Subject: Robotic pool cleaner for home pools

We sell pool equipment to home owners and want a robotic pool cleaner of our own, 10,000 a year. Most customers are still brushing and vacuuming by hand.

It should clean the floor and walls of a pool up to 12 m by 6 m and 2 m deep, in one run of 2.5 hours. Floors may break sharply into slopes of up to 1 in 3. It should move at least 14 m³ of water an hour, hold back sand down to 0.15 mm, and hold 4.5 litres or 1.5 kg of wet debris. The catch must stay inside when the cleaner stops or is lifted. One person must be able to empty it at the poolside without tools. Whatever scrubs the floor will wear, so the owner should be able to change it with a screwdriver.

People pull these machines out full of water, so allow for a jerk of 400 N at the place where it is held. The water should then run out by itself. Dry and without cable it may weigh 10 kg. For storage it must fit a floor space of 500 by 500 mm, 550 mm high, with everything that sticks out.

Our deck supply gives 24 V DC and 180 W, and its button cuts all power. The floating cable is 18 m long and 12 mm across, with four cores of 1.3 mm².

The cleaner lives in chlorinated water and strong sun. Its electrics must meet IP68, and their enclosure must hold 0.5 bar. A 12 mm test finger must not reach the pump's moving parts from outside.

The designer's answer:

**What the pool asks for**

Coverage first. A 12 by 6 m floor is 72 m², and walls 2 m high add as much again. If the cleaner takes a track 240 mm wide at 14 m/min, it sweeps 3.4 m²/min and needs 43 minutes for one pass over both. In 2.5 hours that is three passes, enough for simple steering with overlap.

The supply sets the next limit. I plan 4 A for the pump and 1 A for each of two drive motors, 6 A in all. The cable's loop is 36 m of 1.3 mm² copper, 0.48 ohm, so 2.9 V is lost and about 21 V arrives. A nominal 16 m/min then becomes about 14.

The 1 in 3 break fixes the ground clearance. With wheels of 170 mm on a 220 mm wheelbase, a sharp crest rises 85 + 110 tan 9.2° − 85/cos 9.2° = 16.7 mm between the wheels. A 300 mm wheelbase would raise that to 23 mm. I keep 220 mm. Midway between the wheels the lowest fixed part is the guard round the brush gear, whose underside is cut flat at 18 mm. The wheels also set the length, 2 × (110 + 85) = 390 mm, and stand about 10 mm ahead of the body, so they meet a wall first.

**Baskets at the ends, dry box between**

A filter tray in the belly would be simple, but the owner would have to turn over a wet 9 kg machine to empty it. I use two baskets that lift out from above, one before and one behind a sealed motor box. Each holds about 289 × 64 × 150 mm = 2.8 litres. Its windows total about 590 cm², so at 14 m³/h the water reaches the 100 micron mesh at only 33 mm/s.

Water enters by two slots in the floor, each about 235 × 19 mm inside. At 14 m³/h it rises there at 0.44 m/s, well above the speed at which sand sinks. The nozzles ride 8 mm off the floor. A fixed nozzle this low would catch on drain covers, so each has 30° ramps, light springs and 12 mm of lift. A hinged PVC flap in each basket's floor falls shut when the flow stops. Four rubber flaps under the tub are sucked shut in use and let the water out when the machine is lifted.

Each lid, its window and the end bumper swing up as one piece to 104°, past upright, so it stays open. A tab at the end holds it shut, and the shut lid keeps the basket down.

**Two motors for four wheels**

A motor in each wheel would need four sealed shafts. One motor a side needs two, and the sides skid-steer. Each 24 V planetary motor gives 3 N m at 60 rpm. A 17-tooth pinion drives a 34-tooth gear on each wheel: 30 rpm, or 16 m/min, and 3 × 2 × 0.9 = 5.4 N m a side. Dry on the deck with a full load, 10.5 kg at a friction of 0.8 asks for 10.5 × 9.81 × 0.8 × 0.085 / 2 = 3.5 N m a side before the wheels slip.

The axles lie 111 mm from the motor's axis. A direct 2:1 pair would need a wheel gear of 148 mm pitch diameter, and the wheel housing is 139 mm across. So a 31-tooth idler stands between. If one wheel takes everything, the tooth force is 3 / 0.017 = 176 N, and a 12 mm face of module 2 sees about 25 MPa at the pinion. The gears run in pool water without grease. They are acetal, since nylon would swell, with 0.4 mm of backlash for grit.

The brush needs no motor of its own. The right pinion drives it through a stepped gear at 60 × 31/13 = 143 rpm. Its blade tips move at 506 mm/s over a floor passing at 267, so they sweep. The price is that the right motor works harder than the left. Two 4 mm vents, one in each end wall of the brush tunnel, let its air out through the flooded gear housings as the machine sinks. In the tunnel's crown they would let unfiltered water through to the pump.

**Pump and sealed box**

A 75 W brushless motor turns a 66 mm propeller of 55 mm pitch at 2,800 rpm under the top grille. The pitch speed is 2.57 m/s. With half lost to slip, the 3,585 mm² round the hub passes 16.6 m³/h, or about 14.5 at 21 V.

Only the motor box is dry. It is PBT with 30% glass, which takes up little water. At 0.5 bar its flat floor, 68 mm wide and 3 mm thick, sees 0.05 × 68² / (2 × 3²) = 13 MPa. Fourteen screws close it on an O-ring, and every shaft has two lip seals. The pump motor hangs on an anodised aluminium plate whose nose stands in the flow and carries off its heat. The cable is clamped on the cover above its gland, so a pull never reaches the seal. Inside, the pump's plug has three ways with the middle one empty, so swapping it with a drive's two-way plug closes no circuit.

**The handle**

A fixed grip over the middle would block the lids. Mine swings 60° each way on two trunnions and carries foam floats that keep it upright in water. At 400 N, pulled in the middle, each foot takes 200 N. In the middle of the grip that gives at most 200 × 170 mm = 34 N m, or 12 MPa in a tube 37 mm across with a 3.5 mm wall. The harder place is where the tube turns into the float housing, with 200 × 104 mm = 20.8 N m. Four gussets above and four below tie it in there. I estimate up to 35 MPa, against about 42 for ASA, so this gets a pull test. But 1.2 is too thin a margin where a break drops the machine at someone's feet, and a pull right beside one neck puts 400 × 236 / 340 = 278 N on its foot and makes the 35 MPa 49: walls and gussets there must grow until the estimate for that pull is 21 MPa or less. How thick that makes them, and how such a corner can be moulded without voids, has to be worked out.

**Making and assembling it**

At 10,000 a year moulds pay for nearly everything. The outer shell is ASA for the sun, with polycarbonate windows, the baskets are polypropylene, and the motor mounts, propeller and cable clamp glass-filled nylon. Brush tube, brush sleeve and inlet flaps have constant sections and are sawn from extruded profiles. The drive shafts are 316 steel, ground for bearing and seals, and the pump's guard ring is cut from 2 mm sheet of the same steel. Motors, bearings, seals, bushes, gland and connectors are bought.

The motor box is closed and pressure-tested first. It drops into the tub, then come gears, side plates, top frame, wheels, brush, baskets, handle and lids. The centre strips then trap the lid hinges, and the pump's guard ring, the grille and the cable's boot follow. For a new brush the owner takes off two caps with two screws each, pulls out the end pieces, and the brush drops. Changing the cable or a motor is a workshop job.

**Against the brief**

- Storage space: met by the machine alone. Width 442 mm of 500, height 486 of 550 with the handle up, length about 440 of 500 with it folded. The cable stays on, and a place within that space for its coil, 14 turns of 400 mm, has to be worked out.
- Mass: about 9 kg by estimate, under 10; to be weighed.
- Supply: met, 6 A of 7.5.
- Coverage in 2.5 h: three passes over floor and walls on paper; to be tested.
- Slope of 1 in 3: to be tested on a sharp edge. The guard clears it by 1.3 mm on paper. With a round underside it would be only 0.3 mm, and the play in the axles can use that up. The flat comes out of the guard's 2.7 mm wall, as the bush flange inside has only 1.1 mm of room, and leaves 1.7 mm. If the machine rests on that strip with a full load, 103 N on 11 by 25 mm, the wall sees 103 × 11 / 8 / (25 × 1.7² / 6) = 12 MPa and bends by less than 0.1 mm.
- Walls: to be tested, and my main doubt. At 14 m³/h the jet presses with 3.9 kg/s × 1.09 m/s = 4.2 N. With foam only in the handle and under the strips, the machine would weigh an estimated 3.3 to 4.3 N in water, and the treads would need a friction of 0.8 to 1.0, less whatever the suction adds. So a block of foam is glued behind each end panel. The two hold 0.27 litre, take off 0.27 × (1 − 0.15) × 9.81 = 2.3 N and, with empty baskets, bring the friction down to 0.24 to 0.48. It must be trimmed to the weight measured in water, since only 1 to 2 N then holds the machine down, and the walls must also be tried with sand in the baskets, 100 g of which weighs 0.6 N in water. Even at a friction of 1.0 the jet alone carries about 0.5 kg of sand at most, so the programme must take the walls first, or the jet must grow.
- Flow: 14.5 m³/h estimated at the end of the cable; to be tested with the pump's guard ring in place, as its cost in flow isn't in that figure and only 0.5 m³/h is to spare.
- Sand of 0.15 mm: missed. The mesh holds it, but the 0.6 mm gap between basket and lid can pass some. A soft lip on each basket's rim must close the gap. It has to follow the rim's steps round the lid's hooks and still let the lid swing, so its shape has to be worked out, and then tested with sand. Unfiltered water can also seep from the gear housings to the pump, through gaps of 0.3 to 0.4 mm where the motor box's two shaft ends pass the tub's walls. Soft seals must close these too.
- Debris: 5.6 litres against 4.5, met; 1.5 kg to be tried with the pull test.
- Catch kept in, water let out: to be tested.
- Emptying without tools, brush change with a screwdriver: met.
- 400 N: missed. The margin at the grip's necks is 1.2, under 1 for a pull beside one of them, and must be 2. Once they are stronger, the pull is to be tested there first, then at the pivots, their lugs and the top frame's four screws.
- IP68 and 0.5 bar: missed by the cable's plug, which is only IP67 and must give way to an IP68 one. The rest is to be tested, the pressure on every box.
- Chlorine and sun: not shown. The nozzles' springs are 304 steel and the clips of pivots and flap rods 301, which can pit; they must become 316. The windows need a UV-stabilised grade, and acetal gears, which chlorine can attack, seals and anodised nose a soak in pool water.
- Test finger: met. The widest gap in the grille is under 11 mm. With a lid open, a finger may get in under the strip, where the slot below the propeller's duct is 21 mm high. A steel ring, held by the grille's two screws, splits it into slots of 9 and 10 mm. A child's finger is thinner, passes the closed grille too, and no switch stops the pump. This hazard stays open: finer slots, and their cost in flow, must be worked out. Until then children must keep away from the running machine, and the supply must still be off before a lid is opened.

The stronger necks of the grip, the baskets' soft lips, the seals round the motor box's shaft ends, the IP68 plug, the 316 springs and clips, the UV-stabilised windows, the finer slots and a place for the cable's coil are still missing from the model below, and all of them hold up its release.

One more watch point: the bought bushes of wheels and brush are a filled nylon, so I will soak them and measure the bores.

design.py (build123d, millimetres) builds the pieces and their assembly, and ends with product, the parts list, where each made piece names the folder of its shop programs. Its other words: bodies: what moves as one, the first standing still; joins: how the copies of a body hold; joints: a tree, each at 0 in the pose drawn; after: joints that move first; holds_by: the pair that keeps a setting, or hand, or load; flexible: thin and springy; stops: copies that meet at the end of a range; couples: gears, screws, belts and cables; rolls: how it runs on the floor; springs: their two ends; cables: drawn only; order: each copy with the way it comes from, and how far; show: about six seconds of the product at work; comes_out: pulls right out; along: threaded on before the wire is fixed; limbs: a latch, tab or flap that bends as part of its piece; carries: the load of its use; yearly: how many are made in a year; spec: the ratings, loads, sizes and flows of such a product; drives: what moves each axis; tools: tool points with their payload. Part 1 of 3:

FILE: design.py
"""Robotic pool cleaner: four-wheel drive, two top-loading filter baskets, float handle."""

import math
from functools import cache

from build123d import *

# x runs along the axles and y along the travel. The front and right pieces are drawn; their twins are turned half round z.

WALL, THICK = 2.5, 3  # covers; tub and motor box
DRAFT = 1
SEAM = 0.4  # gap between neighbouring covers
PLAY = 0.3  # wet plastic journals pass grit
PILOT = {2.9: 2.3, 3.5: 2.8, 4.2: 3.3, 4.8: 3.8, 5.5: 4.4}  # thread-forming screws
CLEAR = {2.9: 3.2, 3: 3.4, 3.5: 3.9, 4: 4.5, 4.2: 4.6, 5.5: 6}
BOSS = 8.4  # for 4.2 screws

# Wheels; heights of wheel pieces are measured outward from the tyre's inner face
WHEEL_R, AXLE_Y, WHEEL_X = 85, 110, 191
AXLE_Z = WHEEL_R
TYRE_W, TYRE_R, TYRE_LIP, TREAD_W, TREAD_RIBS = 30, 82.5, 4.5, 24.5, 54  # the tread lies between two shoulders of the tyre
RIM_R, RIM_SEAT, RIM_BORE, RIM_W = 70, 66.7, 63.3, 28.5
FLANGE_R, FLANGE_Z = 74, (-0.5, 2)  # the wheel's inner flange
TREAD_SEAT, STRETCH = 80, 1.2  # tyre and tread are stretched on by so much of radius
TREAD_KEYS, TYRE_KEYS, KEY_W, KEY_H = (-40, -20, 0, 20, 40), (0, 90), 4, 2  # angles of keys, which carry the drive when the stretch has gone
HUB_BACK, WEB_Z, HUB_Z, CAP_Z = -0.7, 8, 14, 26
CAP_LUGS = 3
HEX = 12  # across the flats, cog to wheel and gear to brush

# The top is arched across the width; a level is a height in the middle of that arch
ARCH_Z = -990
CROWN, CROWN_R = 253.5, 500
LAND, SPLIT, LIP = 228.5, 198.5, 190.5  # levels of the rim: top, seam, underside
RIM = (211, 185, 480, 700, 62)  # a plan: half width, half length, radius of sides, of ends, of corners
HOOD = (177, 167, 700, 680, 30)
HOOD_Z, HOOD_LEAN, HOOD_EDGE = 212, 10, 5
GROOVE = 15  # from the rim's outline to the hood's seam
RIM_SEAM = 92
LID_Y, STRIP_SEAM = 48, 70
STRIP_Y = LID_Y - SEAM
WINDOW = ((160, 54), (149, 143), 152, 14)  # rear corner, front corner, front middle, corner radius
LEDGE, LEDGE_Y, LEDGE_DEPTH, HOOK_DEPTH = 3, 61, 4.5, 7  # under the window: width, edge at the rear, depth of its underside and of the hooks' roots
WINDOW_SLOT, WINDOW_SLOT_Y = (9, 3), 57
BUMPER_SCREW = (139, 160)
BUMPER_RIBS, WING_RIB_Y = (-45, 0, 45), 100
LATCH_X, LATCH_Y, LATCH_Z, LATCH_T, LATCH_CATCH = 60, 185.3, 177, 1.3, 1
RECESS_X, RECESS_Y, RECESS_Z = 62, 175, 171
BELLY_X, BELLY_END = 71.5, 122
PANEL_SCREW_X, PANEL_SCREW_Z, PANEL_TAB_Y, PANEL_RIB_Z = 45, 187, 117.5, 95
HINGE_Y, HINGE_Z, HINGE_X, HINGE_PIN, LID_SWING = 32.5, 241, 103, 5, 104  # open, a lid leans past upright
HOOK_W, HOOK_R, HOOK_T, HOOK_HEEL, CHEEK = 26, 16.3, 4.2, 26, 3.5
BEAM_Y, BEAM_T, BEAM_TOP = 44.5, 2.2, 222
CATCH_X, CATCH_Y, CATCH_Z, CATCH_W, CATCH_BARB = 135, 40.3, 218, 14, 1.2  # the strips' snap arms
DUCT_R, DUCT_Z, GRILLE_RING, GRILLE_HUB, GRILLE_SPOKES = 34.5, 221, 23, 6.5, 10
PUMP_GUARD = (33.6, 39, 2)  # inner radius, which passes over the propeller, outer radius, thickness
TAB_X, TAB_R, GRILLE_SCREWS = 71, 11, (-60, 70.5)
CABLE_X, CABLE_D, BOOT_H, BOOT_FLANGE = -76, 12, 74, 42
BOOT_NECK, BOOT_COLLAR, BOOT_BEAD, BOOT_TAB_R = 16.6, 8, 1, 13

# Tub
FLARE_X, SIDE_X = 72, 185  # the wheel housings run between these
FLARE_R = (61, 64.8, 69.5)
SADDLE = (52, 45, 88)  # the arch between the wheel housings: half width and height of its roof, half width of its foot
BELLY_R = 58  # behind the end panels
TUB_TOP = 200
TUB = (162, 151, None, 3000, 35)  # the filter chamber at its top
FLOOR = AXLE_Z - BELLY_R
TUNNEL_R, TUNNEL_X = 35.5, 156
AIR_VENT, AIR_VENT_AT = 4, (9.5, 64.8)  # through the tunnel's end walls into the gear housings: they let the air out as the robot sinks
INLET_Y, INLET, INLET_TOP = 84, (240, 24), 75
NOZZLE_Z, NOZZLE_TOP, NOZZLE_WALL, NOZZLE_LIFT = 8, 62, 2, 12
RAMP, RAMP_Y, RAMP_T = 30, (10.8, 27.8), 2.7  # before and behind the nozzle's mouth: angle, from and to, height of the wall
RAMP_Z = NOZZLE_Z + (RAMP_Y[1] - RAMP_Y[0]) * math.tan(math.radians(RAMP))
NOZZLE_SCREW_X, NOZZLE_EAR, NOZZLE_EAR_W, SPRING_SEAT, SPRING = 132, 23.5, 11, 53, (6.5, 0.4)
DRAIN_X, DRAIN_Y, DRAIN, DRAIN_STUD, DRAIN_FLAP = 36, 49, (52, 6.5), (20, 41.8), (38, 55)
PLATE_SCREWS = [(s * 108, z) for s in (-1, 1) for z in (38, 133)]  # behind the wheels
FRAME_SCREW, FRAME_FOOT = (173, 72), 170
DECK, DECK_Y, DECK_LIP = TUB_TOP + THICK, 46.5, 4
STRIP_SCREW, STRIP_FOOT, GRILLE_FOOT = (62, 28), 226, 211

# Gear train
MODULE, FACE, GEAR_X, PRESSURE, BACKLASH = 2, 12, 164, math.radians(20), 0.4
PINION_T, IDLER_T, COG_T = 17, 31, 34
BRUSH_IDLER_T, STEP_UP_T, BRUSH_T = 17, 31, 13  # 143 rpm: the blades run at 1.9 times the robot's speed
BRUSH_MODULE, BRUSH_SHIFT, STEP_UP_FACE = 1.5, 0.25, (12.7, 20.5)  # of the second stage
BRUSH_Z = 33
BRUSH_IDLER_Z = BRUSH_Z + BRUSH_MODULE * (STEP_UP_T + BRUSH_T) / 2
DRIVE_Z = BRUSH_IDLER_Z + MODULE * (BRUSH_IDLER_T + PINION_T) / 2
NEAR, FAR = MODULE * (PINION_T + IDLER_T) / 2, MODULE * (IDLER_T + COG_T) / 2
SPAN = math.hypot(AXLE_Y, DRIVE_Z - AXLE_Z)
IDLER_ANGLE = math.acos((NEAR**2 + SPAN**2 - FAR**2) / (2 * NEAR * SPAN)) - math.atan2(DRIVE_Z - AXLE_Z, AXLE_Y)
IDLER_Y, IDLER_Z = NEAR * math.cos(IDLER_ANGLE), DRIVE_Z + NEAR * math.sin(IDLER_ANGLE)
IDLERS = [(-IDLER_Y, IDLER_Z), (IDLER_Y, IDLER_Z), (0, BRUSH_IDLER_Z)]
AXLES = [(-AXLE_Y, AXLE_Z), (AXLE_Y, AXLE_Z)]
STUD, STUD_CORE = 10, 4.5  # the posts that the gears run on
BUSH_BORE, BUSH_OD, BUSH_L, BUSH_FLANGE, BUSH_X, BRUSH_BUSH_X = 16, 18, 12, 24, 179, 162.5
BUSH_SEAT, JOURNAL = BUSH_OD - 0.08, BUSH_BORE - PLAY
AXLE_PLAY = 0.2  # a wheel leans 0.6 degrees on it, which takes 0.8 of the 2.5 behind its flange
PINION_HUB, PINION_L = 12.8, 20.5
GUARD_R, GUARD_FLARE, GUARD_Z = 16, 20, 18  # round the brush gear; its underside is cut flat, to clear the break of a 1 in 3 slope
BRUSH_CAP_SCREW, BRUSH_CAP_R, STUB_BORE = (27, 50.5), 4.5, 9.4
BRUSH_L, BRUSH_R, SLEEVE_FINS, TUBE_HEX = 300, BRUSH_Z + 0.8, 12, 17  # the blades bend on the floor

# Motor box
BOX, BOX_FLANGE = (139, 38, 14), (151, 50.5, 24)  # half length, half width, corner
BOX_FLOOR, BOX_JOINT, BOX_TOP, FLANGE_T = 73, 125, 158, 4.5
BOX_EAR, EAR_PAD, EAR_R = (146, 49), 30, 5.9
BOX_SCREWS = [(x, s * 46) for x in (-124, -62, 0, 62, 124) for s in (-1, 1)] + [(s * 146, t * 22) for s in (-1, 1) for t in (-1, 1)]
CORD, CORD_GROOVE, CORD_PATH = 2.5, (3.4, 1.95), (140.3, 39.3, 15.3)
SHAFT, SHAFT_FLAT, PINION_FLAT, SHAFT_CHAMFER = 8, 7, 6, 0.7
SEAT, SEAL_W, SEAT_BOSS = 22, 7, 29  # 608 bearing and 8 x 22 x 7 lip seals
SEAT_BORE, SEAT_CORED = SEAT - 0.04, SEAT - 0.6  # as bored, as moulded
BEARING_X, BOX_MOUTH, SEAL_RAMP = 137.5, 160.5, 30  # a ramp leads the seals' lips up from each flat
E_CLIP, E_CLIP_T, E_GROOVE = (7, 14), 0.9, 0.95  # DIN 6799
GEARMOTOR_X, GEARMOTOR_D, GEARMOTOR_PCD, GEARMOTOR_BOSS, GEARMOTOR_SHAFT = 105, 36, 28, 22, 20
GEARBOX_L, GEARBOX_HOLE, CAN_L, TERMINAL = 39.5, 7, 57, 11.8
MOUNT_X = GEARMOTOR_X + THICK / 2
COUPLING_X, COUPLING_L, COUPLING_D = 110.3, 24, 16
DRIVE_SHAFT_X, DRIVE_SHAFT_L = GEARMOTOR_X + GEARMOTOR_SHAFT + 0.3, 59.4
DRIVE_SHAFT_FLATS = ((SHAFT_FLAT, -1, 9.3), (PINION_FLAT, GEAR_X - DRIVE_SHAFT_X - 0.2, DRIVE_SHAFT_L + 1))  # thickness, from, to
DRIVE_SHAFT_GROOVE = BEARING_X + SEAL_W - DRIVE_SHAFT_X
TOWER_X, TOWER_TOP, TOWER_MOUTH = 47, 200, 202.8
PUMP_Z, PUMP_D, PUMP_L, PUMP_PCD, PUMP_BOSS = 190, 57, 68, 38, 25
PUMP_PLATE, PUMP_CORNER, PUMP_EAR = (82, 52, 3), 6, (34, 18)
NOSE, NOSE_H, NOSE_HOLE, NOSE_GROOVE = 29, 19.5, 10, (26.1, 8.9, 11.6)  # on the pump plate; the groove's diameter, from, to
PUMP_PILOT, PUMP_PILOT_L, PUMP_SEAT_L, PUMP_RING = PUMP_BOSS + 0.03, 2.3, 16.6, (26, 2)
PROPELLER_Z, PROPELLER_H, PROPELLER_HUB, PROPELLER_R, PROPELLER_PITCH, BLADES, BLADE_ARC = 218, 23, 14, 33, 55, 3, 96
PUMP_SHAFT = PROPELLER_Z + PROPELLER_H - THICK - PUMP_Z
BOARD, BOARD_CORNER, BOARD_X, BOARD_Z, BOARD_HOLE = (80, 58, 1.6), 3, 90, 146, (35, 24)
SOCKETS = {"J1": (-33, 16, 4), "J2": (-33, -5, 3), "J3": (-3, -19, 2), "J4": (-3, 23, 2)}  # supply, pump, left and right drive: pin 1 on the board, pins
SOCKET_PITCH, SOCKET_HOLE, SOCKET_H, MATED_H = 3.96, 1.7, 3.2, 15.7  # JST VH
PUMP_PINS = (1, 3)  # plus and minus on J2; its middle pin is open, so that a swapped pump or drive plug closes no circuit
GLAND_THREAD, PLUG_R = 20, 14
CLIP_Z, CLIP_H, CLIP_T, CLIP_SCREW, CLIP_FOOT, CLIP_BITE = 186, 12, 4.5, 12.8, 24, 0.7

# Baskets
BASKET_X, BASKET_Y, BASKET_FOOT, BASKET_LEAN, BASKET_WALL = 146.5, 56.5, 104, 15, 2
BASKET_PLAY = 0.6  # under the shut lid
BASKET_GAP = LEDGE_DEPTH + BASKET_PLAY  # from the top's surface to the rim
BASKET_WINDOWS = ((3, 49), (72, 132))
PANE_FOOT, PANE_BAR, PANE_TOP = 22, 84, (156, 140, 135)  # up the walls: inner, outer, side
MESH, MESH_CORNER = 0.3, 2
FLAP_Y, FLAP_Z, FLAP_L, FLAP_W, FLAP_ROD, FLAP_SWING = 69, 80.6, 240, 29, 3, 70
ROD_X = BASKET_X + 3.2

# Handle; heights are measured from its pivot
PIVOT_Z, HANDLE_LEAN, HANDLE_SWING = 220, 3.5, 60
FLOAT_W, FLOAT_R, FLOAT_TOP, FLOAT_SEAM, FLOAT_END = 221, 52, 45, 145, 66
GRIP_W, GRIP_R, VENT_V, VENT_W = 214, 18.5, 14, 29
GRIP_WALL = 3.5  # of the grip's tube and the housing walls that it stands on
GUSSET_T, GUSSET_R, GUSSET_FOOT, GUSSET_END, GUSSETS = 1.2, 0.8, 72, 110, (-45, -15, 15, 45)  # round the tube's mouth: thickness, root radius, x at the tube and at the roof, angles
ARM_X, ARM_BOW, ARM_HALF = 204.5, 780, 11
FOOT_X, FOOT_TIP, FOOT_HALF, FOOT_H = 179, 11, 27, 52
BOLT_V, BOLT_W, BOLT_SEAT, NUT_SEAT = 47, 221, 166, 107
TRUNNION, TRUNNION_X, COLLAR_X, LUG_X = 10, 167.6, 172, (168, 171.5)
CORE_X, CORE_TOP = 76, BOLT_W - 6.2  # the foam in the handle: its inner end and its top
TRIM, TRIM_X, TRIM_PEG = (34, 68, 35), 142, 24
END_FLOAT = (43.5, 80, 155)  # behind the end panel, between its ribs: half width, from, to


# ---------------------------------------------------------------- shapes that recur

def slope(angle):
    return math.tan(math.radians(angle))


def polar(r, angle):
    return r * math.cos(angle), r * math.sin(angle)


def four(x, y):
    return [(s * x, t * y) for s in (-1, 1) for t in (-1, 1)]


def both(*shapes):
    """Each shape and its twin, turned half round z."""
    return [*shapes, *(shape.rotate(Axis.Z, 180) for shape in shapes)]


def box(x0, x1, y0, y1, z0, z1):
    return Solid.make_box(abs(x1 - x0), abs(y1 - y0), abs(z1 - z0), Plane((min(x0, x1), min(y0, y1), min(z0, z1))))


def post(d, root, tip, at=(0, 0), draft=DRAFT, plane=Plane.XY):
    """A round boss or core pin along the plane's normal: d across at its tip, wider at its root."""
    base = Plane(plane.from_local_coords((*at, root)), z_dir=plane.z_dir * math.copysign(1, tip - root))
    high = abs(tip - root)
    return Solid.make_cone(d / 2 + high * slope(draft), d / 2, high, base) if draft else Solid.make_cylinder(d / 2, high, base)


def hole(d, start, end, at=(0, 0), plane=Plane.XY):
    return post(d, start, end, at, 0, plane)


def cored(d, mouth, end, at=(0, 0), plane=Plane.XY):
    """A deep moulded hole, d across at half its depth."""
    return post(d - abs(end - mouth) * slope(0.5), mouth, end, at, 0.5, plane)


def pad(w, l, r, root, tip, at=(0, 0), draft=DRAFT, plane=Plane.XY):
    """A rib, block or pocket with corners of radius r: w by l at its tip, wider at its root."""
    more = abs(tip - root) * slope(draft)
    with BuildPart() as part:
        with BuildSketch():
            RectangleRounded(w + 2 * more, l + 2 * more, r + more) if r else Rectangle(w + 2 * more, l + 2 * more)
        extrude(amount=abs(tip - root), taper=draft)
    return part.solid().moved(Location(plane) * Location((*at, root), (0 if tip > root else 180, 0, 0)))


def prism(points, start, end, plane):
    with BuildPart() as part:
        with BuildSketch(plane.offset(start)):
            Polygon(*points, align=None)
        extrude(amount=end - start, dir=plane.z_dir)
    return part.solid()


def turned(*points):
    """A (radius, z) outline turned about z."""
    with BuildPart() as part:
        with BuildSketch(Plane.XZ):
            Polygon(*points, align=None)
        revolve(axis=Axis.Z)
    return part.solid()


def quarter(plan, inset):
    """A quarter of a plan of tangent arcs: its ends, the ends of its corner, and the corner's middle."""
    x, y, side, end, corner = (v and v - inset for v in plan)
    cx, cy = x - corner, y - corner
    for _ in range(40):
        cx = x - side + math.sqrt((side - corner) ** 2 - cy**2) if side else cx
        cy = y - end + math.sqrt((end - corner) ** 2 - cx**2)
    centre = Vector(cx, cy)
    a, b = Vector(cx - x + side, cy).normalized() if side else Vector(1, 0), Vector(cx, cy - y + end).normalized()
    return Vector(x, 0), centre + a * corner, centre + (a + b).normalized() * corner, centre + b * corner, Vector(0, y)


def outline(plan, inset=0, lower=None):
    """A plan with bowed sides and ends and round corners; lower: another plan for the -y half."""
    (side, a, m, b, end), (_, c, n, d, foot) = quarter(plan, inset), quarter(lower or plan, inset)
    at = lambda p, s, t: Vector(s * p.X, t * p.Y)
    ring = [at(c, 1, -1), side, a, m, b, end, *(at(p, -1, 1) for p in (b, m, a)), -side, -c, -n, -d, -foot, *(at(p, 1, -1) for p in (d, n, c))]
    return Wire([Edge.make_three_point_arc(*ring[k:k + 3]) if plan[2] or k % 8 else Edge.make_line(ring[k], ring[k + 2]) for k in range(0, 16, 2)])


def raised(plan, z0, inset0, z1, inset1):
    return Solid.make_loft([Pos(Z=z) * outline(plan, inset) for z, inset in ((z0, inset0), (z1, inset1))], ruled=True)


def height(level, x):
    """The height of a level of the arch at x."""
    return ARCH_Z + math.sqrt((level - ARCH_Z) ** 2 - x * x)


def crown(y):
    """The level of the top's surface at y."""
    return CROWN - CROWN_R + math.sqrt(CROWN_R**2 - y * y)


def arched(face):
    """A section in (y, level) carried across the width."""
    axis = Axis((0, 0, ARCH_Z), (0, 1, 0))
    return Solid.revolve((Plane.YZ * face).rotate(axis, -12), 24, axis)


def ridge(*points):
    return arched(Face(Wire.make_polygon(points)))


def band(low, high):
    return ridge((-200, low), (200, low), (200, high), (-200, high))


@cache
def dome(depth=0):
    """All that lies more than depth under the top's surface."""
    edge = CROWN - CROWN_R + math.sqrt((CROWN_R - depth) ** 2 - 190**2)
    top = Edge.make_three_point_arc((-190, edge), (0, CROWN - depth), (190, edge))
    return arched(Face(Wire([top, *Wire.make_polygon([(190, edge), (190, 70), (-190, 70), (-190, edge)], close=False).edges()])))


def loop(points, parts):
    """A smooth closed curve through the points, in equal parts."""
    count, step = len(points), len(points) // parts
    curve = Edge.make_spline(points, periodic=True, parameters=list(range(count + 1)))
    ways = [curve.tangent_at(points[k]) for k in range(0, count, step)]
    return Wire([Edge.make_spline([points[(k * step + i) % count] for i in range(step + 1)], [ways[k], ways[(k + 1) % parts]], parameters=list(range(step + 1))) for k in range(parts)])


def top_edges(solid):
    return solid.faces().sort_by(Axis.Z)[-1].edges()


# ---------------------------------------------------------------- the skin; with wall, the room inside it

@cache
def rim_body(wall=0):
    """The bumper's face: nearly upright below, leaning in toward its top, and following the arch."""
    path = outline(RIM)
    spots = [(path.position_at(k / 72), path.tangent_at(k / 72).cross(Vector(0, 0, 1))) for k in range(72)]
    spots = [(p, n if n.dot(p) > 0 else -n) for p, n in spots]
    tuck = lambda up: 0.012 * up + 0.15 * (up - 22 + math.hypot(up - 22, 10)) - 0.4
    rings = [[p - n * (wall + tuck(z + SPLIT - height(SPLIT, p.X) - LIP - 1.5)) + Vector(0, 0, z) for p, n in spots] for z in range(152, 241, 11)]
    return Solid.make_loft([loop(ring, 12) for ring in rings])


@cache
def rim_cap(wall=0):
    with BuildPart() as cap:
        add(rim_body(wall))
        add(band(120, LAND - wall), mode=Mode.INTERSECT)
        if not wall:
            fillet(top_edges(cap.part), 1.5)
    return cap.solid()


@cache
def hood_body(wall=0):
    """The crowned top that strip, lids and windows are cut from."""
    inset = lambda z: wall + (z - HOOD_Z) * slope(HOOD_LEAN)
    with BuildPart() as hood:
        add(raised(HOOD, 190, inset(190), 260, inset(260)))
        add(dome(wall), mode=Mode.INTERSECT)
        fillet(top_edges(hood.part), HOOD_EDGE - wall)
    return hood.solid()


def inside_groove(more):
    return raised(RIM, 185, GROOVE + more, 240, GROOVE + more)


def window_prism(grow):
    (x0, y0), (x1, y1), front, corner = WINDOW
    with BuildPart() as part:
        with BuildSketch(Plane.XY.offset(205)) as plan:
            with BuildLine():
                Polyline((x1, -y1), (x0, -y0), (-x0, -y0), (-x1, -y1))
                ThreePointArc((-x1, -y1), (0, -front), (x1, -y1))
            make_face()
            fillet(plan.vertices(), corner)
            if grow:
                offset(amount=grow)
        extrude(amount=55, dir=(0, 0, 1))
    return part.solid()


def window_opening(less=0):
    """What the window's ledge leaves open."""
    return window_prism(-LEDGE - less) - box(-200, 200, -LEDGE_Y - less, 0, 200, 270)


def flare(x):
    """The wheel housings' radius at x."""
    t, (a, b, c) = (x - FLARE_X) / (SIDE_X - FLARE_X), FLARE_R
    return a * (1 - t) * (1 - 2 * t) + 4 * b * t * (1 - t) + c * t * (2 * t - 1)


def stadium(rows):
    """A body round both axles, through rows of (x, radius)."""
    with BuildPart() as part:
        for x, r in rows:
            with BuildSketch(Plane.YZ.offset(x)):
                with Locations((0, AXLE_Z)):
                    SlotCenterToCenter(2 * AXLE_Y, 2 * r)
        loft(ruled=len(rows) == 2)
    return part.solid()


@cache
def housing(wall=0, start=FLARE_X, end=SIDE_X):
    return stadium([(x, flare(x) - wall) for x in (start, (start + end) / 2, end)])


def chamber(wall=0, top=TUB_TOP):
    return raised(TUB, 5, wall + (TUB_TOP - 5) * slope(DRAFT), top, wall + (TUB_TOP - top) * slope(DRAFT))


def chamber_y(x, z, wall=0):
    """Where the chamber's end wall lies."""
    return TUB[1] - wall - x * x / (2 * TUB[3]) - (TUB_TOP - z) * slope(DRAFT)


def tunnel(wall=0):
    """The brush's room under the floor."""
    r, lean = TUNNEL_R + wall, math.radians(2)
    y, z = r * math.cos(lean), BRUSH_Z + r * math.sin(lean)
    with BuildPart() as part:
        with BuildSketch(Plane.YZ):
            with BuildLine():
                ThreePointArc((-y, z), (0, BRUSH_Z + r), (y, z))
                Polyline((y, z), (y + z * math.tan(lean), 0), (-y - z * math.tan(lean), 0), (-y, z))
            make_face()
        extrude(amount=GEAR_X, both=True)
        if not wall:
            add(pad(2 * TUNNEL_X - 0.6, 100, 0, -1, 70, draft=0.6), mode=Mode.INTERSECT)
    return part.solid()


def inlet(wall=0, root=10, tip=INLET_TOP):
    """The front chimney's bore, or with wall its outside."""
    grow = wall + PLAY + (NOZZLE_Z + NOZZLE_LIFT - tip) * slope(0.6)
    return pad(INLET[0] + 2 * grow, INLET[1] + 2 * grow, 6 + grow, root, tip, (0, -INLET_Y), 0.6)


def nozzle_well(wall=0):
    """The front nozzle's ramps, ears and springs rise into these."""
    at, rise = (0, -INLET_Y), NOZZLE_LIFT + wall
    return [pad(INLET[0] + 2.4 + 2 * wall, 2 * (RAMP_Y[1] + 0.6 + wall), wall, 5, RAMP_Z + RAMP_T + 0.3 + rise, at, 0.6),
            pad(2 * (NOZZLE_SCREW_X + 6.7 + wall), NOZZLE_EAR_W + 1.6 + 2 * wall, wall, 5, NOZZLE_EAR + WALL + rise, at, 0.6),
            *[post(SPRING[0] + 1.5 + 2 * wall, NOZZLE_EAR, SPRING_SEAT + wall, (s * NOZZLE_SCREW_X, -INLET_Y)) for s in (-1, 1)]]


@cache
def tub_room(wall=THICK):
    with BuildPart() as room:
        add([stadium([(s * (FLARE_X + wall), BELLY_R - wall) for s in (-1, 1)]), *both(housing(wall, FLARE_X + wall)), box(-190, 190, -190, 190, AXLE_Z + 5, 220)])
        add(chamber(wall, TUB_TOP + 5), mode=Mode.INTERSECT)
        add(tunnel(wall), mode=Mode.SUBTRACT)
    return room.solid()


def saddle(wall=0):
    """What is arched out between the right wheel housings."""
    roof, top, foot = SADDLE
    with BuildPart() as part:
        for x in (TUNNEL_X - 6, WHEEL_X):
            up = wall + (SIDE_X - x) * slope(DRAFT)
            with BuildSketch(Plane.YZ.offset(x)):
                Polygon((-foot - 1.4 * up, 10), (foot + 1.4 * up, 10), (roof + 0.4 * up, top + up), (-roof - 0.4 * up, top + up), align=None)
        loft(ruled=True)
        add(chamber(), mode=Mode.SUBTRACT)
    return part.solid()


def guard_section(r, top):
    y, z = polar(r, -math.radians(GUARD_FLARE))
    foot, side = BRUSH_Z + z, y + (top - BRUSH_Z - z) * slope(GUARD_FLARE)
    return Face(Wire([Edge.make_three_point_arc((-y, foot), (0, BRUSH_Z - r), (y, foot)), *Wire.make_polygon([(y, foot), (side, top), (-side, top), (-y, foot)], close=False).edges()]))


def guard(wall=0):
    """The trough round the brush gear."""
    with BuildPart() as trough:
        for x in (TUNNEL_X, SIDE_X + wall):
            with BuildSketch(Plane.YZ.offset(x)):
                add(guard_section(GUARD_R - 0.9 * wall - (SIDE_X - x) * slope(0.6), SADDLE[1] + 2 + wall))
        loft(ruled=True)
        add(box(TUNNEL_X - 1, SIDE_X + wall + 1, -GUARD_R, GUARD_R, 0, GUARD_Z), mode=Mode.SUBTRACT)
    return trough.solid()


@cache
def gear_case(wall=THICK):
    """The room in the right wheel housings, outside the filter chamber."""
    with BuildPart() as case:
        add(housing(wall, FLARE_X + wall, SIDE_X + 1))
        add(saddle(wall), mode=Mode.SUBTRACT)
        add(guard(wall))
        add(chamber(THICK - wall), mode=Mode.SUBTRACT)
    return case.solid()


@cache
def belly(wall=0):
    """The middle of the end panel: it rolls under the axle and steps out round the latch."""
    r, lean, tuck = FLARE_R[0] + 0.5 - wall, math.radians(5), math.radians(6)
    on_arc = lambda a: (-AXLE_Y - r * math.cos(a), AXLE_Z - r * math.sin(a))
    face = on_arc(lean)[0] - (157 - on_arc(lean)[1]) * math.tan(lean)
    with BuildPart() as part:
        with BuildSketch(Plane.YZ):
            with BuildLine():
                ThreePointArc(on_arc(lean), on_arc(0.8), on_arc(math.pi / 2 - tuck))
                Polyline(on_arc(math.pi / 2 - tuck), (-100, 100), (-100, 215), (-195, 215), (-195, 172 + 1.3 * wall), (face, 157 + 0.4 * wall), on_arc(lean))
            make_face()
        extrude(amount=80, both=True)
        with BuildSketch() as plan:
            with BuildLine():
                front, half = RIM[1] + 0.3 - wall, BELLY_X - wall
                Polyline((half - 2.5, 3.4 - front), (half, -100), (-half, -100), (2.5 - half, 3.4 - front))
                ThreePointArc((2.5 - half, 3.4 - front), (0, -front), (half - 2.5, 3.4 - front))
            make_face()
        extrude(amount=220, dir=(0, 0, 1), mode=Mode.INTERSECT)
    return part.solid()


@cache
def panel_body(wall=0):
    """The front end panel before it is trimmed: lower rim, wings and belly, less the latch recess."""
    under = LIP + wall
    with BuildPart() as part:
        add(rim_body(wall - 0.5))
        add(ridge((-200, under + 2.4), (-70, under - 0.5), (-70, 212 + wall), (-200, 212 + wall)), mode=Mode.INTERSECT)
        add([raised(RIM, 105 - wall, 22 + wall, 195, 14.5 + wall), belly(wall)])
        add(pad(2 * (RECESS_X + wall), 70, 2 + wall, 200, RECESS_Y - wall, (0, RECESS_Z - wall + 35), 3, Plane.XZ), mode=Mode.SUBTRACT)
    return part.solid()


def scoop(grow=0):
    """The hollow in the right side rim; the handle's foot stops on its flanks."""
    lean, r = math.radians(90.65 - HANDLE_SWING) - FOOT_FLARE, FOOT_TIP + 0.8 + grow
    y, z = r * math.sin(lean), PIVOT_Z - r * math.cos(lean)
    with BuildPart() as part:
        with BuildSketch(Plane.YZ.offset(LUG_X[1] - grow)):
            with BuildLine():
                ThreePointArc((-y, z), (0, PIVOT_Z - r), (y, z))
                Polyline((y, z), (y + 60, z + 60 * math.tan(lean)), (-y - 60, z + 60 * math.tan(lean)), (-y, z))
            make_face()
        extrude(amount=50, dir=(1, 0, 0))
    return part.solid()


def float_section(x, inset=0):
    """The float housing across x: round, flat on top, and flat below toward the grip."""
    t = max(FLOAT_SEAM - x, 0) / (FLOAT_SEAM - FLOAT_END)
    r, top, low = FLOAT_R - 1.5 * t, FLOAT_TOP - 2 * t, FLOAT_R - 1.5 - 15 * t
    inset += max(x - FLOAT_SEAM, 0) * slope(1.5)
    return Plane((x, 0, FLOAT_W), x_dir=(0, 1, 0), z_dir=(1, 0, 0)) * outline((r, top, r, 400, 22), inset, (r, low, r, 400, 22))


def arm_face(wall=0):
    """All that lies inside the arm's bowed outer face."""
    return hole(2 * (ARM_BOW - wall), -70, 70, (ARM_X - ARM_BOW, 20), Plane.XZ)


def float_loft(wall, *stations):
    rings = [[wire.position_at(k / 40) for k in range(40)] for wire in (float_section(x, wall) for x in stations)]
    return Solid.make_loft([Wire(Edge.make_spline(ring, periodic=True, parameters=list(range(41)))) for ring in rings], ruled=True)


def cup_face(wall=0):
    """All that lies behind the housing's slightly bowed inner face."""
    return hole(2 * (ARM_BOW - wall), FLOAT_W - 70, FLOAT_W + 70, (FLOAT_END - 0.4 + ARM_BOW, 0))


@cache
def float_cup(wall=0, end_wall=None):
    """The grip's half of the right float housing."""
    with BuildPart() as cup:
        add(float_loft(wall, FLOAT_END - 1, FLOAT_SEAM))
        add(cup_face(end_wall or wall), mode=Mode.INTERSECT)
        fillet(cup.faces().sort_by(Axis.X)[0].edges(), 14 - wall)
    return cup.solid()


@cache
def float_cap(wall=0):
    """The arm's half of it."""
    with BuildPart() as cap:
        add(Solid.make_loft([float_section(FLOAT_SEAM, wall), float_section(ARM_X + 5, wall)], ruled=True))
        add(arm_face(wall), mode=Mode.INTERSECT)
        fillet(cap.faces().sort_by(Axis.X)[-1].edges(), 7 - wall)
    return cap.solid()


FOOT_FLARE = math.atan2(FOOT_HALF, FOOT_H) - math.asin(FOOT_TIP / math.hypot(FOOT_HALF, FOOT_H))


@cache
def leg(wall=0):
    """The arm's bar and its arrow-shaped foot, before the open side is trimmed."""
    y, z = FOOT_TIP * math.cos(FOOT_FLARE), -FOOT_TIP * math.sin(FOOT_FLARE)
    neck = FLOAT_W - FLOAT_R - 1  # here the bar flares into the housing
    side = [(y, z), (FOOT_HALF + 0.5, FOOT_H + 1.7), (ARM_HALF, FOOT_H + 2.5), (ARM_HALF, neck), (ARM_HALF + 9, neck + 9), (ARM_HALF + 9, FLOAT_W - 25)]
    with BuildSketch() as plan:
        with BuildLine():
            ThreePointArc((-y, z), (0, -FOOT_TIP), (y, z))
            Polyline(*side, *[(-v, w) for v, w in side[::-1]])
        make_face()
        fillet([v for v in plan.vertices() if FOOT_H < v.Y < FOOT_H + 10], 4)
        fillet([v for v in plan.vertices() if abs(v.Y - neck) < 1], 12)
    with BuildPart() as part:
        for x in (FLOAT_SEAM, ARM_X + 5):
            with BuildSketch(Plane.YZ.offset(x)):
                add(plan.sketch)
                offset(amount=(ARM_X - x) * slope(DRAFT) - wall, kind=Kind.INTERSECTION)
        loft(ruled=True)
        add(arm_face(wall), mode=Mode.INTERSECT)
        if wall < 1:
            fillet([e for e in part.faces().filter_by(lambda f: f.normal_at().X > 0.9)[0].edges() if e.center().Z < neck + 9], 2 - wall)
    return part.solid()


def arm_opening():
    """What is cut from the arm's open side."""
    low = FLOAT_W - FLOAT_R + 2.5
    with BuildPart() as part:
        with BuildSketch(Plane.XZ):
            with BuildLine():
                Polyline((146, low), (146, low + 10), (140, low + 10), (140, -20), (FOOT_X, -20), (FOOT_X, FOOT_H + 3))
                edge = ThreePointArc((FOOT_X, FOOT_H + 3), (174, 102), (167.5, 138))
                TangentArc(edge @ 1, (146, low), tangent=edge % 1)
            make_face()
        extrude(amount=40, both=True)
    return part.solid()


def bolt_slots(grow, mouth, floor, width):
    """The open-sided recesses for the handle's bolts."""
    return [pad(30 + 2 * grow, width + 2 * grow, width / 2 - 0.1 + grow, mouth, floor, (s * (BOLT_V + 15 - 4.8), BOLT_W), 0.7, Plane.YZ) for s in (-1, 1)]


def vents(more=0):
    """Air leaves the housing by four slits in its seam."""
    sizes = ((7, 12, 1.5, VENT_V, FLOAT_TOP), (16, 7, 1.2, FLOAT_R - 9, VENT_W))
    return [pad(w + more, l + more, 0, FLOAT_SEAM - 1, FLOAT_SEAM + deep + more / 2, (s * v, FLOAT_W + up), 3, Plane.YZ) for w, l, deep, v, up in sizes for s in (-1, 1)]


# ---------------------------------------------------------------- body

def drain_holes():
    """Through the floor."""
    return [hole(4, FLOOR - 1, FLOOR + 4, (x + s * DRAIN_STUD[0], y)) for x, y in four(DRAIN_X, DRAIN_STUD[1]) for s in (-1, 1)] + [
        pad(*DRAIN, 3, FLOOR - 1, FLOOR + 4, at) for at in four(DRAIN_X, DRAIN_Y)]


def notch(d, at, start, end, way, length=25, draft=DRAFT):
    """A round-ended slot along x, open upward (way = 1) or downward (-1)."""
    (y, z), r, wide = at, d / 2, d / 2 + length * slope(draft)
    with BuildPart() as part:
        with BuildSketch(Plane.YZ.offset(start)):
            with BuildLine():
                ThreePointArc((y - r, z), (y, z - way * r), (y + r, z))
                Polyline((y + r, z), (y + wide, z + length * way), (y - wide, z + length * way), (y - r, z))
            make_face()
        extrude(amount=end - start, dir=(1, 0, 0))
    return part.solid()


def shaft_slot():
    """Lets the motor box down through the right bulkhead."""
    return notch(SEAT_BOSS, (0, DRIVE_Z), TUB[0] - 8, WHEEL_X, 1, TUB_TOP + 1 - DRIVE_Z, 0.6)


def brush_cap_screws():
    return [(s * BRUSH_CAP_SCREW[0], BRUSH_CAP_SCREW[1]) for s in (-1, 1)]


def make_tub():
    gears, ledge, wall_x = Plane.YZ, BOX_JOINT - FLANGE_T, TUB[0] - 3.5
    with BuildPart() as tub:
        add([stadium([(s * (FLARE_X + 1), BELLY_R) for s in (-1, 1)]), box(-190, 190, -190, 190, AXLE_Z + 5, 220)])
        add(chamber(), mode=Mode.INTERSECT)
        add([*both(housing()), pad(2 * TUB[0], 2 * AXLE_Y, 0, AXLE_Z + FLARE_R[0], TUB_TOP, draft=0.6)])
        add(both(saddle()), mode=Mode.SUBTRACT)
        add(both(guard()))
        add([tub_room(), tunnel(), *both(gear_case())], mode=Mode.SUBTRACT)
        # chimneys, the nozzles' wells, screw bosses and the motor box's pillars rise from the floor
        with BuildPart(mode=Mode.ADD):
            add(both(inlet(THICK), *nozzle_well(WALL)))
            add([post(12, 10, ledge, at, 0.8) for at in four(*BOX_EAR)])
            add([post(BOSS, SPRING_SEAT + 1, SPRING_SEAT + 17, at) for at in four(NOZZLE_SCREW_X, INLET_Y)])
            add([post(BOSS - 0.5, FLOOR, FLOOR + 17, at) for at in four(PANEL_SCREW_X, PANEL_TAB_Y)])
            add(tub_room(1), mode=Mode.INTERSECT)
        add([post(BOSS - 0.4, FLOOR + 2.5, FLOOR, at) for at in four(PANEL_SCREW_X, PANEL_TAB_Y)])
        # posts for the gears, bosses for the side plates, the brush's caps and its bushes
        outside = [post(STUD - 0.3, wall_x + 1.5, SIDE_X - 1.5, at, 0.5, gears) for at in IDLERS]
        outside += [post(STUD - 0.3, wall_x + 1, GEAR_X + FACE + 4, at, 0.5, gears) for at in AXLES]
        outside += [post(STUD + 4, wall_x + 0.5, GEAR_X - 0.5, at, plane=gears) for at in IDLERS + AXLES]
        outside += [post(BOSS, wall_x + (z - 38) * slope(DRAFT), SIDE_X, (y, z), 0.6, gears) for y, z in PLATE_SCREWS]
        outside += [post(7, wall_x, SIDE_X, at, 0.6, gears) for at in brush_cap_screws()]
        outside.append(post(BUSH_OD + 4, wall_x, BRUSH_BUSH_X, (0, BRUSH_Z), plane=gears))
        outside += [post(BOSS, AXLE_Z + flare(FRAME_SCREW[0]) - 1, FRAME_FOOT, (FRAME_SCREW[0], s * FRAME_SCREW[1])) for s in (-1, 1)]
        outside += [post(BOSS, chamber_y(PANEL_SCREW_X, PANEL_SCREW_Z, 1), RECESS_Y - WALL, (s * PANEL_SCREW_X, PANEL_SCREW_Z), plane=Plane.XZ) for s in (-1, 1)]
        add(both(*outside))
        holes = [inlet(0, 5, INLET_TOP + 1), *nozzle_well(), shaft_slot(), hole(BUSH_SEAT, TUNNEL_X - 2, GEAR_X, (0, BRUSH_Z), gears)]
        holes.append(hole(AIR_VENT, TUNNEL_X - 2, TUB[0], AIR_VENT_AT, gears))
        holes += [cored(STUD_CORE, SIDE_X, GEAR_X - 3, at, gears) for at in IDLERS + AXLES]
        holes += [cored(PILOT[4.2], SIDE_X + 1, GEAR_X - 2, at, gears) for at in PLATE_SCREWS]
        holes += [cored(PILOT[3.5], SIDE_X + 1, GEAR_X + 4, at, gears) for at in brush_cap_screws()]
        for s in (-1, 1):
            holes.append(cored(PILOT[4.2], FRAME_FOOT + 1, FRAME_FOOT - 16, (FRAME_SCREW[0], s * FRAME_SCREW[1])))
            holes.append(cored(PILOT[4.2], RECESS_Y, TUB[1], (s * PANEL_SCREW_X, PANEL_SCREW_Z), Plane.XZ))
            holes.append(cored(PILOT[4.2], FLOOR - 1, FLOOR + 15, (s * PANEL_SCREW_X, -PANEL_TAB_Y)))
            holes.append(cored(PILOT[4.2], SPRING_SEAT - 1, SPRING_SEAT + 18, (s * NOZZLE_SCREW_X, -INLET_Y)))
        holes = both(*holes) + drain_holes()
        holes += [h for at in four(*BOX_EAR) for h in (post(7, 10, ledge - 16, at, 0.8), cored(PILOT[4.2], ledge + 1, ledge - 17, at))]
        add(holes, mode=Mode.SUBTRACT)
    return tub.part


def brush_cap_bar(grow=0):
    """The outline of the brush cap's bar, carried on downward."""
    (y, z), r = BRUSH_CAP_SCREW, BRUSH_CAP_R + grow
    with BuildSketch() as bar:
        with Locations((0, BRUSH_Z)):
            RectangleRounded(2 * (y + r), 2 * (z + r - BRUSH_Z), r)
    return bar.face()


def make_side_plate():
    gears, face = Plane.YZ, SIDE_X + THICK
    with BuildPart() as plate:
        with BuildSketch(gears.offset(SIDE_X)):
            with Locations((0, AXLE_Z)):
                SlotCenterToCenter(2 * AXLE_Y, 2 * FLARE_R[-1])
            Polygon((-SADDLE[2], 10), (SADDLE[2], 10), SADDLE[:2], (-SADDLE[0], SADDLE[1]), align=None, mode=Mode.SUBTRACT)
            add(brush_cap_bar(SEAM), mode=Mode.SUBTRACT)
            with Locations((0, 150)):
                Rectangle(2 * (RIM_SEAM - SEAM), 2 * (height(LIP, face) - 150))
                RectangleRounded(2 * FRAME_SCREW[1], 2 * (TUB_TOP - 2 - 150), 6)  # rises behind the side rim
        extrude(amount=THICK)
        # seats of the wheel bushes, sockets for posts and pinion, and ribs
        add([post(BUSH_FLANGE, SIDE_X + 1, BUSH_X, at, plane=gears) for at in AXLES])
        add([post(BUSH_FLANGE, face - 1, BUSH_X + BUSH_L - 1, at, plane=gears) for at in AXLES])
        add([post(STUD + 4.5, SIDE_X + 1, GEAR_X + FACE + 0.5, at, plane=gears) for at in IDLERS[:2]])
        add([post(PINION_HUB + 5, SIDE_X + 1, GEAR_X + FACE + 0.5, (0, DRIVE_Z), plane=gears), post(STUD_CORE - 0.2, SIDE_X + 1, BUSH_X, IDLERS[2], 0.5, gears)])
        for y, z in AXLES:
            add([pad(w, l, 0, SIDE_X + 1, BUSH_X + 0.5, (y, z), plane=gears) for w, l in ((1.6, 76), (84, 1.6))])
        add([hole(BUSH_SEAT, BUSH_X - 1, face + 5, at, gears) for at in AXLES], mode=Mode.SUBTRACT)
        add([post(STUD - 0.1, GEAR_X, SIDE_X, at, 0.5, gears) for at in IDLERS[:2]], mode=Mode.SUBTRACT)
        add(post(PINION_HUB + PLAY, GEAR_X, SIDE_X, (0, DRIVE_Z), 0.5, gears), mode=Mode.SUBTRACT)
        add([hole(CLEAR[4.2], SIDE_X - 1, face + 1, at, gears) for at in PLATE_SCREWS], mode=Mode.SUBTRACT)
    return plate.part


def make_brush_cap():
    """It comes off between the wheels; the brush's stub then pulls out, and with both out the brush drops. Its pin is the stub's outer bearing."""
    gears, brush = Plane.YZ, (0, BRUSH_Z)
    with BuildPart() as cap:
        with BuildSketch(gears.offset(SIDE_X)):
            add(brush_cap_bar())
            Rectangle(2 * SADDLE[0], 2 * SADDLE[1], mode=Mode.SUBTRACT)
            add(guard_section(GUARD_R, SADDLE[1] + 2))
            Rectangle(2 * GUARD_R, 2 * GUARD_Z, mode=Mode.SUBTRACT)
        extrude(amount=THICK)
        add(post(STUB_BORE - 0.5, SIDE_X + 1, SIDE_X - 7, brush, plane=gears))
        chamfer(cap.faces().sort_by(Axis.X)[0].edges(), 0.6)
        add(post(STUB_BORE - 4.8, SIDE_X - 8, SIDE_X, brush, plane=gears), mode=Mode.SUBTRACT)
        add([hole(CLEAR[3.5], SIDE_X - 1, SIDE_X + THICK + 1, at, gears) for at in brush_cap_screws()], mode=Mode.SUBTRACT)
    return cap.part


@cache
def panel_trim():
    """What the end panel gives way to: the bumper, the side rims and the tub."""
    return [band(SPLIT - SEAM, 270), box(-250, 250, -RIM_SEAM - SEAM / 2, 250, 0, 260), box(-250, 250, -BELLY_END, 0, 0, AXLE_Z),
            box(-BELLY_X - 1, BELLY_X + 1, -TUB[1] - SEAM, 0, 60, 260), stadium([(s * (BELLY_X + 1), BELLY_R + SEAM) for s in (-1, 1)]),
            *both(housing(-SEAM, BELLY_X + 0.1, WHEEL_X + 3))]


def make_end_panel():
    tab = LATCH_Y - LATCH_T - SEAM
    with BuildPart() as panel:
        add(panel_body())
        add(panel_body(WALL), mode=Mode.SUBTRACT)
        for trim in panel_trim():
            add(trim, mode=Mode.SUBTRACT)
        # the ledge that the latch hooks under, ribs that stand on the tub, and tabs that are screwed under its floor
        add(prism([(1 - RECESS_Y, LATCH_Z + 3.3), (-tab, LATCH_Z + 3.4), (-tab, LATCH_Z + 4.2), (1 - RECESS_Y, LATCH_Z + 7.3)], -15, 15, Plane.YZ))
        with BuildPart(mode=Mode.ADD):
            add([pad(1.4, 16, 0, 180, chamber_y(PANEL_SCREW_X - 1, PANEL_RIB_Z + 8), (s * PANEL_SCREW_X, PANEL_RIB_Z), 0.6, Plane.XZ) for s in (-1, 1)])
            add(belly(1), mode=Mode.INTERSECT)
        add([box(x - 7, x + 7, -BELLY_END - 3, BOSS / 2 - PANEL_TAB_Y, FLOOR - WALL, FLOOR) for x in (-PANEL_SCREW_X, 0, PANEL_SCREW_X)])
        for x in (-PANEL_SCREW_X, PANEL_SCREW_X):
            add([hole(CLEAR[4.2], FLOOR - 4, FLOOR + 1, (x, -PANEL_TAB_Y)), hole(CLEAR[4.2], RECESS_Y - 4, RECESS_Y + 1, (x, PANEL_SCREW_Z), Plane.XZ)], mode=Mode.SUBTRACT)
    return panel.part


@cache
def frame_well(grow=0):
    """The top frame's trough under lids and strip."""
    with BuildPart() as well:
        add(raised(RIM, DECK - grow, GROOVE + 2.6 - grow, 236, GROOVE + 2 - grow))
        add(both(pad(60, 2 * (DECK_Y + 0.8 - grow), 0, 190, 240, (LUG_X[0] + 30.5 + grow, 0), 0.6)), mode=Mode.SUBTRACT)
    return well.solid()


def cradles():
    """The lugs for the lids' hinge pins."""
    return [(x + s * (HOOK_W / 2 + CHEEK + 2.3), y) for x, y in four(HINGE_X, HINGE_Y) for s in (-1, 1)]


def basket_bays(top=DECK + 1):
    """The deck's two openings."""
    return raised(TUB, TUB_TOP - DECK_LIP - 1, THICK + 2.1, top, THICK + 2.3) - box(-250, 250, -DECK_Y, DECK_Y, 180, 220)


def ledge_holes():
    """The undersides of the ledges for the strips' barbs are moulded through these."""
    return [box(x - CATCH_W / 2 - 1.3, x + CATCH_W / 2 + 1.3, y * (CATCH_Y - 0.3), y * (BEAM_Y - BEAM_T / 2), TUB_TOP - 1, CATCH_Z) for x, y in four(CATCH_X, 1)]

def make_top_frame():
    end, bay = RIM_SEAM - SEAM / 2, TOWER_X + 6
    with BuildPart() as frame:
        add(rim_cap())
        with BuildPart(mode=Mode.ADD):  # the lower rim stands a little proud
            add(rim_body(-0.5))
            add(band(LIP, SPLIT - SEAM), mode=Mode.INTERSECT)
        add([band(110, LIP), *both(scoop())], mode=Mode.SUBTRACT)
        with BuildPart(mode=Mode.SUBTRACT):
            add(rim_cap(WALL))
            add([frame_well(THICK), *both(scoop(WALL)), inside_groove(-WALL) - band(110, LAND - 2 * WALL)], mode=Mode.SUBTRACT)
        add(frame_well(), mode=Mode.SUBTRACT)
        with BuildPart(mode=Mode.SUBTRACT):  # the step that the lids close on
            add(inside_groove(0))
            add(band(LAND - WALL, 240), mode=Mode.INTERSECT)
            add(box(-250, 250, -STRIP_Y, STRIP_Y, 180, 250), mode=Mode.SUBTRACT)
        with BuildSketch(Plane.XY.offset(150)):
            Rectangle(500, 2 * end)
            RectangleRounded(2 * bay, 2 * (DECK_Y - 4), 10, mode=Mode.SUBTRACT)
        extrude(amount=110, mode=Mode.INTERSECT)
        # The deck runs on round both baskets, with a lip inside the tub's rim; the lids' skirts shut on it, so that the pump draws through the nozzles
        add(raised(RIM, TUB_TOP, GROOVE - 2, DECK, GROOVE - 2) - box(-250, 250, -end, end, 180, 220))
        add(raised(TUB, TUB_TOP - DECK_LIP, THICK + 0.35, TUB_TOP + 1, THICK + 0.15) - box(-250, 250, -DECK_Y - 1, DECK_Y + 1, 180, 220))
        add(basket_bays(), mode=Mode.SUBTRACT)
        # under the strip: beams, hinge cradles, handle lugs, bosses, and tongues that shut the bulkheads' slots
        parts = [pad(2 * LUG_X[0] + 2, BEAM_T, 0, DECK - 1, BEAM_TOP, (0, -BEAM_Y), 0.6)]
        parts += [pad(1.8, SEAT_BOSS - 0.4, 0, TUB_TOP + 1, DRIVE_Z + 7, (TUB[0] - 2.5, 0), 0.6) - hole(SEAT_BOSS, BOX[0], GEAR_X, (0, DRIVE_Z), Plane.YZ)]
        parts += [pad(4.6, 2 * FOOT_TIP - 1.2, 0, PIVOT_Z - FOOT_TIP - 2, PIVOT_Z - 5, (LUG_X[1] + 1.8, 0)) - hole(2 * FOOT_TIP - SEAM, LUG_X[0], FOOT_X, (0, PIVOT_Z), Plane.YZ)]  # shuts the gap under the handle's collar
        parts += [post(13.5, TUB_TOP + 1, FRAME_FOOT, (FRAME_SCREW[0], s * FRAME_SCREW[1])) for s in (-1, 1)]
        parts += [post(7.5, DECK - 1, STRIP_FOOT, (STRIP_SCREW[0], s * STRIP_SCREW[1])) for s in (-1, 1)]
        parts += [post(4, DECK - 1, DECK + 15, (TRIM_X, s * TRIM_PEG)) for s in (-1, 1)]
        with BuildPart(mode=Mode.PRIVATE) as lug:
            add([hole(2 * FOOT_TIP + 1, 160, 180, (0, PIVOT_Z), Plane.YZ), prism([(-FOOT_TIP - 1, DECK), (FOOT_TIP + 1, DECK), (FOOT_TIP + 0.4, PIVOT_Z + 1), (-FOOT_TIP - 0.4, PIVOT_Z + 1)], 160, 180, Plane.YZ)])
            add(pad(LUG_X[1] - LUG_X[0] - 0.3, 30, 0, DECK - 1, PIVOT_Z + 12, (sum(LUG_X) / 2 + 0.05, 0), 0.55), mode=Mode.INTERSECT)
            add(hood_body(WALL + 0.3), mode=Mode.INTERSECT)
        add(both(*parts, lug.part))
        add([pad(2.4, 14, 0, DECK - 1, HINGE_Z + 2, at, 0.5) for at in cradles()])
        add([pad(CATCH_W + 2, BEAM_Y - CATCH_Y, 0, CATCH_Z, BEAM_TOP - 0.5, at) for at in four(CATCH_X, (BEAM_Y + CATCH_Y) / 2)])
        add([pad(2, 6, 0, DECK - 1, BEAM_TOP - 1, (x, math.copysign(BEAM_Y - 3, y)), 0.5) for x, y in cradles()])
        add([post(7.5, DECK - 1, GRILLE_FOOT - PUMP_GUARD[2], (x, 0)) for x in GRILLE_SCREWS])
        holes = [hole(TRUNNION + PLAY, LUG_X[0] - 2, LUG_X[1] + 0.5, (0, PIVOT_Z), Plane.YZ)]
        for s in (-1, 1):
            at = (FRAME_SCREW[0], s * FRAME_SCREW[1])
            holes += [post(9, DECK + 1, FRAME_FOOT + THICK, at), hole(CLEAR[4.2], FRAME_FOOT - 1, FRAME_FOOT + 4, at)]
            holes.append(cored(PILOT[3.5], STRIP_FOOT + 1, DECK, (STRIP_SCREW[0], s * STRIP_SCREW[1])))
        holes = both(*holes) + [hole(PILOT[3.5], TUB_TOP - 1, GRILLE_FOOT + 1, (x, 0)) for x in GRILLE_SCREWS]
        holes += [notch(HINGE_PIN + 0.2, (y, HINGE_Z), x - 2, x + 2, 1) for x, y in cradles()]
        holes += [hole(CABLE_D + 1.5, TUB_TOP - 1, DECK + 1, (CABLE_X, 0)), *ledge_holes()]
        add(holes, mode=Mode.SUBTRACT)
    return frame.part


def under_top(shapes, depth=1):
    """Bosses and ribs, cut off inside the top's skin."""
    with BuildPart() as part:
        add(shapes)
        add(dome(depth), mode=Mode.INTERSECT)
    return part.part


def strip(tab_x, tab_r):
    """The right end of the centre strip, notched for one of the grille's tabs."""
    (x, y), seam = STRIP_SCREW, STRIP_SEAM + SEAM / 2
    barb = [(CATCH_Y - 0.6, CATCH_Z - 0.2), (CATCH_Y + CATCH_BARB, CATCH_Z - 0.2), (CATCH_Y + CATCH_BARB, CATCH_Z - 1), (CATCH_Y - 0.6, CATCH_Z - 5)]
    with BuildPart() as end:
        add(hood_body())
        add(hood_body(WALL), mode=Mode.SUBTRACT)
        add(box(seam, 200, -STRIP_Y, STRIP_Y, 180, 270), mode=Mode.INTERSECT)
        with BuildPart(mode=Mode.SUBTRACT):
            add(band(150, LAND + 0.1))
            add(scoop(-0.3), mode=Mode.SUBTRACT)
        add([hole(2 * tab_r + SEAM, 230, 260, (tab_x, 0)), notch(2 * FOOT_TIP - SEAM, (0, PIVOT_Z), LUG_X[0], 190, -1)], mode=Mode.SUBTRACT)
        # two shelves reach under the grille and carry the screws' cups; two snap arms hold the outer end down
        with BuildPart(mode=Mode.ADD):
            add([box(x - 7, seam + THICK, s * (BOOT_TAB_R + 1), s * STRIP_Y, 230, 260) for s in (-1, 1)])
            add(dome(1), mode=Mode.INTERSECT)
            add(dome(2 * WALL), mode=Mode.SUBTRACT)
        for s in (-1, 1):
            add(under_top([post(11.5, 255, STRIP_FOOT, (x, s * y)), pad(13.6, 1.6, 0, 255, STRIP_FOOT + 7, (x + 7.8, s * y))]))
            add([post(7.2, 255, STRIP_FOOT + WALL, (x, s * y)), hole(CLEAR[3.5], STRIP_FOOT - 1, STRIP_FOOT + 4, (x, s * y))], mode=Mode.SUBTRACT)
            add(under_top(pad(CATCH_W, 1.8, 0, 255, CATCH_Z - 5, (CATCH_X, s * (CATCH_Y - 1.3)), 0.5)))
            add(prism([(s * v, z) for v, z in barb], CATCH_X - CATCH_W / 2 + 1, CATCH_X + CATCH_W / 2 - 1, Plane.YZ))
            with BuildPart(mode=Mode.SUBTRACT):  # the edge gives way to the lid's hook
                add(box(HINGE_X - HOOK_W / 2 - SEAM, HINGE_X + HOOK_W / 2 + SEAM, s * BEAM_Y, s * LID_Y, 230, 260))
                add(hole(2 * (HOOK_R - SEAM), 0, 200, (s * HINGE_Y, HINGE_Z), Plane.YZ), mode=Mode.SUBTRACT)
        with BuildPart(mode=Mode.SUBTRACT):
            add(box(0, seam, -LID_Y, LID_Y, 230, 260))
            add(dome(WALL + 0.1), mode=Mode.SUBTRACT)
        # pads keep the hinge pins in their cradles
        add(under_top([pad(2, HINGE_PIN - 1, 0, 255, HINGE_Z + HINGE_PIN / 2 + 0.1, at) for at in cradles() if at[0] > 0]))
    return end.part


def make_strip_end():
    return strip(TAB_X, TAB_R)


def make_cable_strip():
    """It is turned half round, to the cable's side."""
    return strip(-CABLE_X, BOOT_TAB_R)


def grille_wells():
    return [h for x in GRILLE_SCREWS for h in (post(7.2, 260, GRILLE_FOOT + WALL, (x, 0), 0.8), hole(CLEAR[3.5], GRILLE_FOOT - 1, GRILLE_FOOT + 4, (x, 0)))]


def make_grille():
    vane = CROWN - 10
    with BuildPart() as grille:
        with BuildSketch(Plane.XY.offset(230)):
            Rectangle(2 * STRIP_SEAM - SEAM, 2 * STRIP_Y)
            for x, r in ((TAB_X, TAB_R), (CABLE_X, BOOT_TAB_R)):
                with Locations((x, 0)):
                    Circle(r)
        extrude(amount=30)
        add(dome(WALL), mode=Mode.SUBTRACT)
        # the duct, the screw wells and the boot's collar hang under it
        add([post(2 * (DUCT_R + WALL), 260, DUCT_Z), *[post(11, 260, GRILLE_FOOT, (x, 0), 0.7) for x in GRILLE_SCREWS]])
        add(post(BOOT_NECK + 5.4, 260, height(CROWN, CABLE_X) - BOOT_COLLAR, (CABLE_X, 0)))
        add(dome(), mode=Mode.INTERSECT)
        add(turned((0, DUCT_Z - 1), (DUCT_R + 1.6, DUCT_Z - 1), (DUCT_R + 0.3, DUCT_Z + 2), (DUCT_R, vane), (DUCT_R + 0.2, CROWN - 4), (DUCT_R + 1.3, CROWN - 2.4), (DUCT_R + 5, CROWN), (0, CROWN + 1)), mode=Mode.SUBTRACT)
        with BuildPart(mode=Mode.ADD):
            spoke = pad(DUCT_R + 1, 1.8, 0, vane, CROWN, ((DUCT_R + 1) / 2, 3.5))
            add([spoke.rotate(Axis.Z, 360 * k / GRILLE_SPOKES + 21) for k in range(GRILLE_SPOKES)])
            add(turned((GRILLE_RING - 1.1, vane), (GRILLE_RING + 1.1, vane), (GRILLE_RING + 0.9, CROWN - 2), (GRILLE_RING - 0.9, CROWN - 2)))
            add(dome(1.2), mode=Mode.INTERSECT)
            with BuildSketch(Plane.XZ):  # the domed hub
                with BuildLine():
                    Polyline((0, CROWN + 0.5), (0, vane), (GRILLE_HUB + 0.2, vane), (GRILLE_HUB, CROWN - 2))
                    TangentArc((0, CROWN + 0.5), (GRILLE_HUB, CROWN - 2), tangent=(1, 0))
                make_face()
            revolve(axis=Axis.Z)
            add(post(2 * GRILLE_HUB - 4.6, vane - 1, CROWN - 3), mode=Mode.SUBTRACT)
        add([*grille_wells(), hole(BOOT_NECK, 240, 260, (CABLE_X, 0))], mode=Mode.SUBTRACT)
    return grille.part


def make_pump_guard():
    """A ring that halves the slot under the duct, so that a 12 mm test finger can't reach the propeller from below; a child's finger is thinner. It is clamped under the grille's feet."""
    inner, outer, thick = PUMP_GUARD
    with BuildPart() as ring:
        with BuildSketch():
            Circle(outer)
            with Locations((sum(GRILLE_SCREWS) / 2, 0)):
                SlotCenterToCenter(GRILLE_SCREWS[1] - GRILLE_SCREWS[0], 11)
            Circle(inner, mode=Mode.SUBTRACT)
            with Locations(*[(x, 0) for x in GRILLE_SCREWS]):
                Circle(CLEAR[3.5] / 2, mode=Mode.SUBTRACT)
        extrude(amount=thick)
    return ring.part


def hook_room(x, width):
    return pad(width - 0.6, 80, 0, HINGE_Z + 20, HINGE_Z - 22, (x, -HINGE_Y), 0.6)
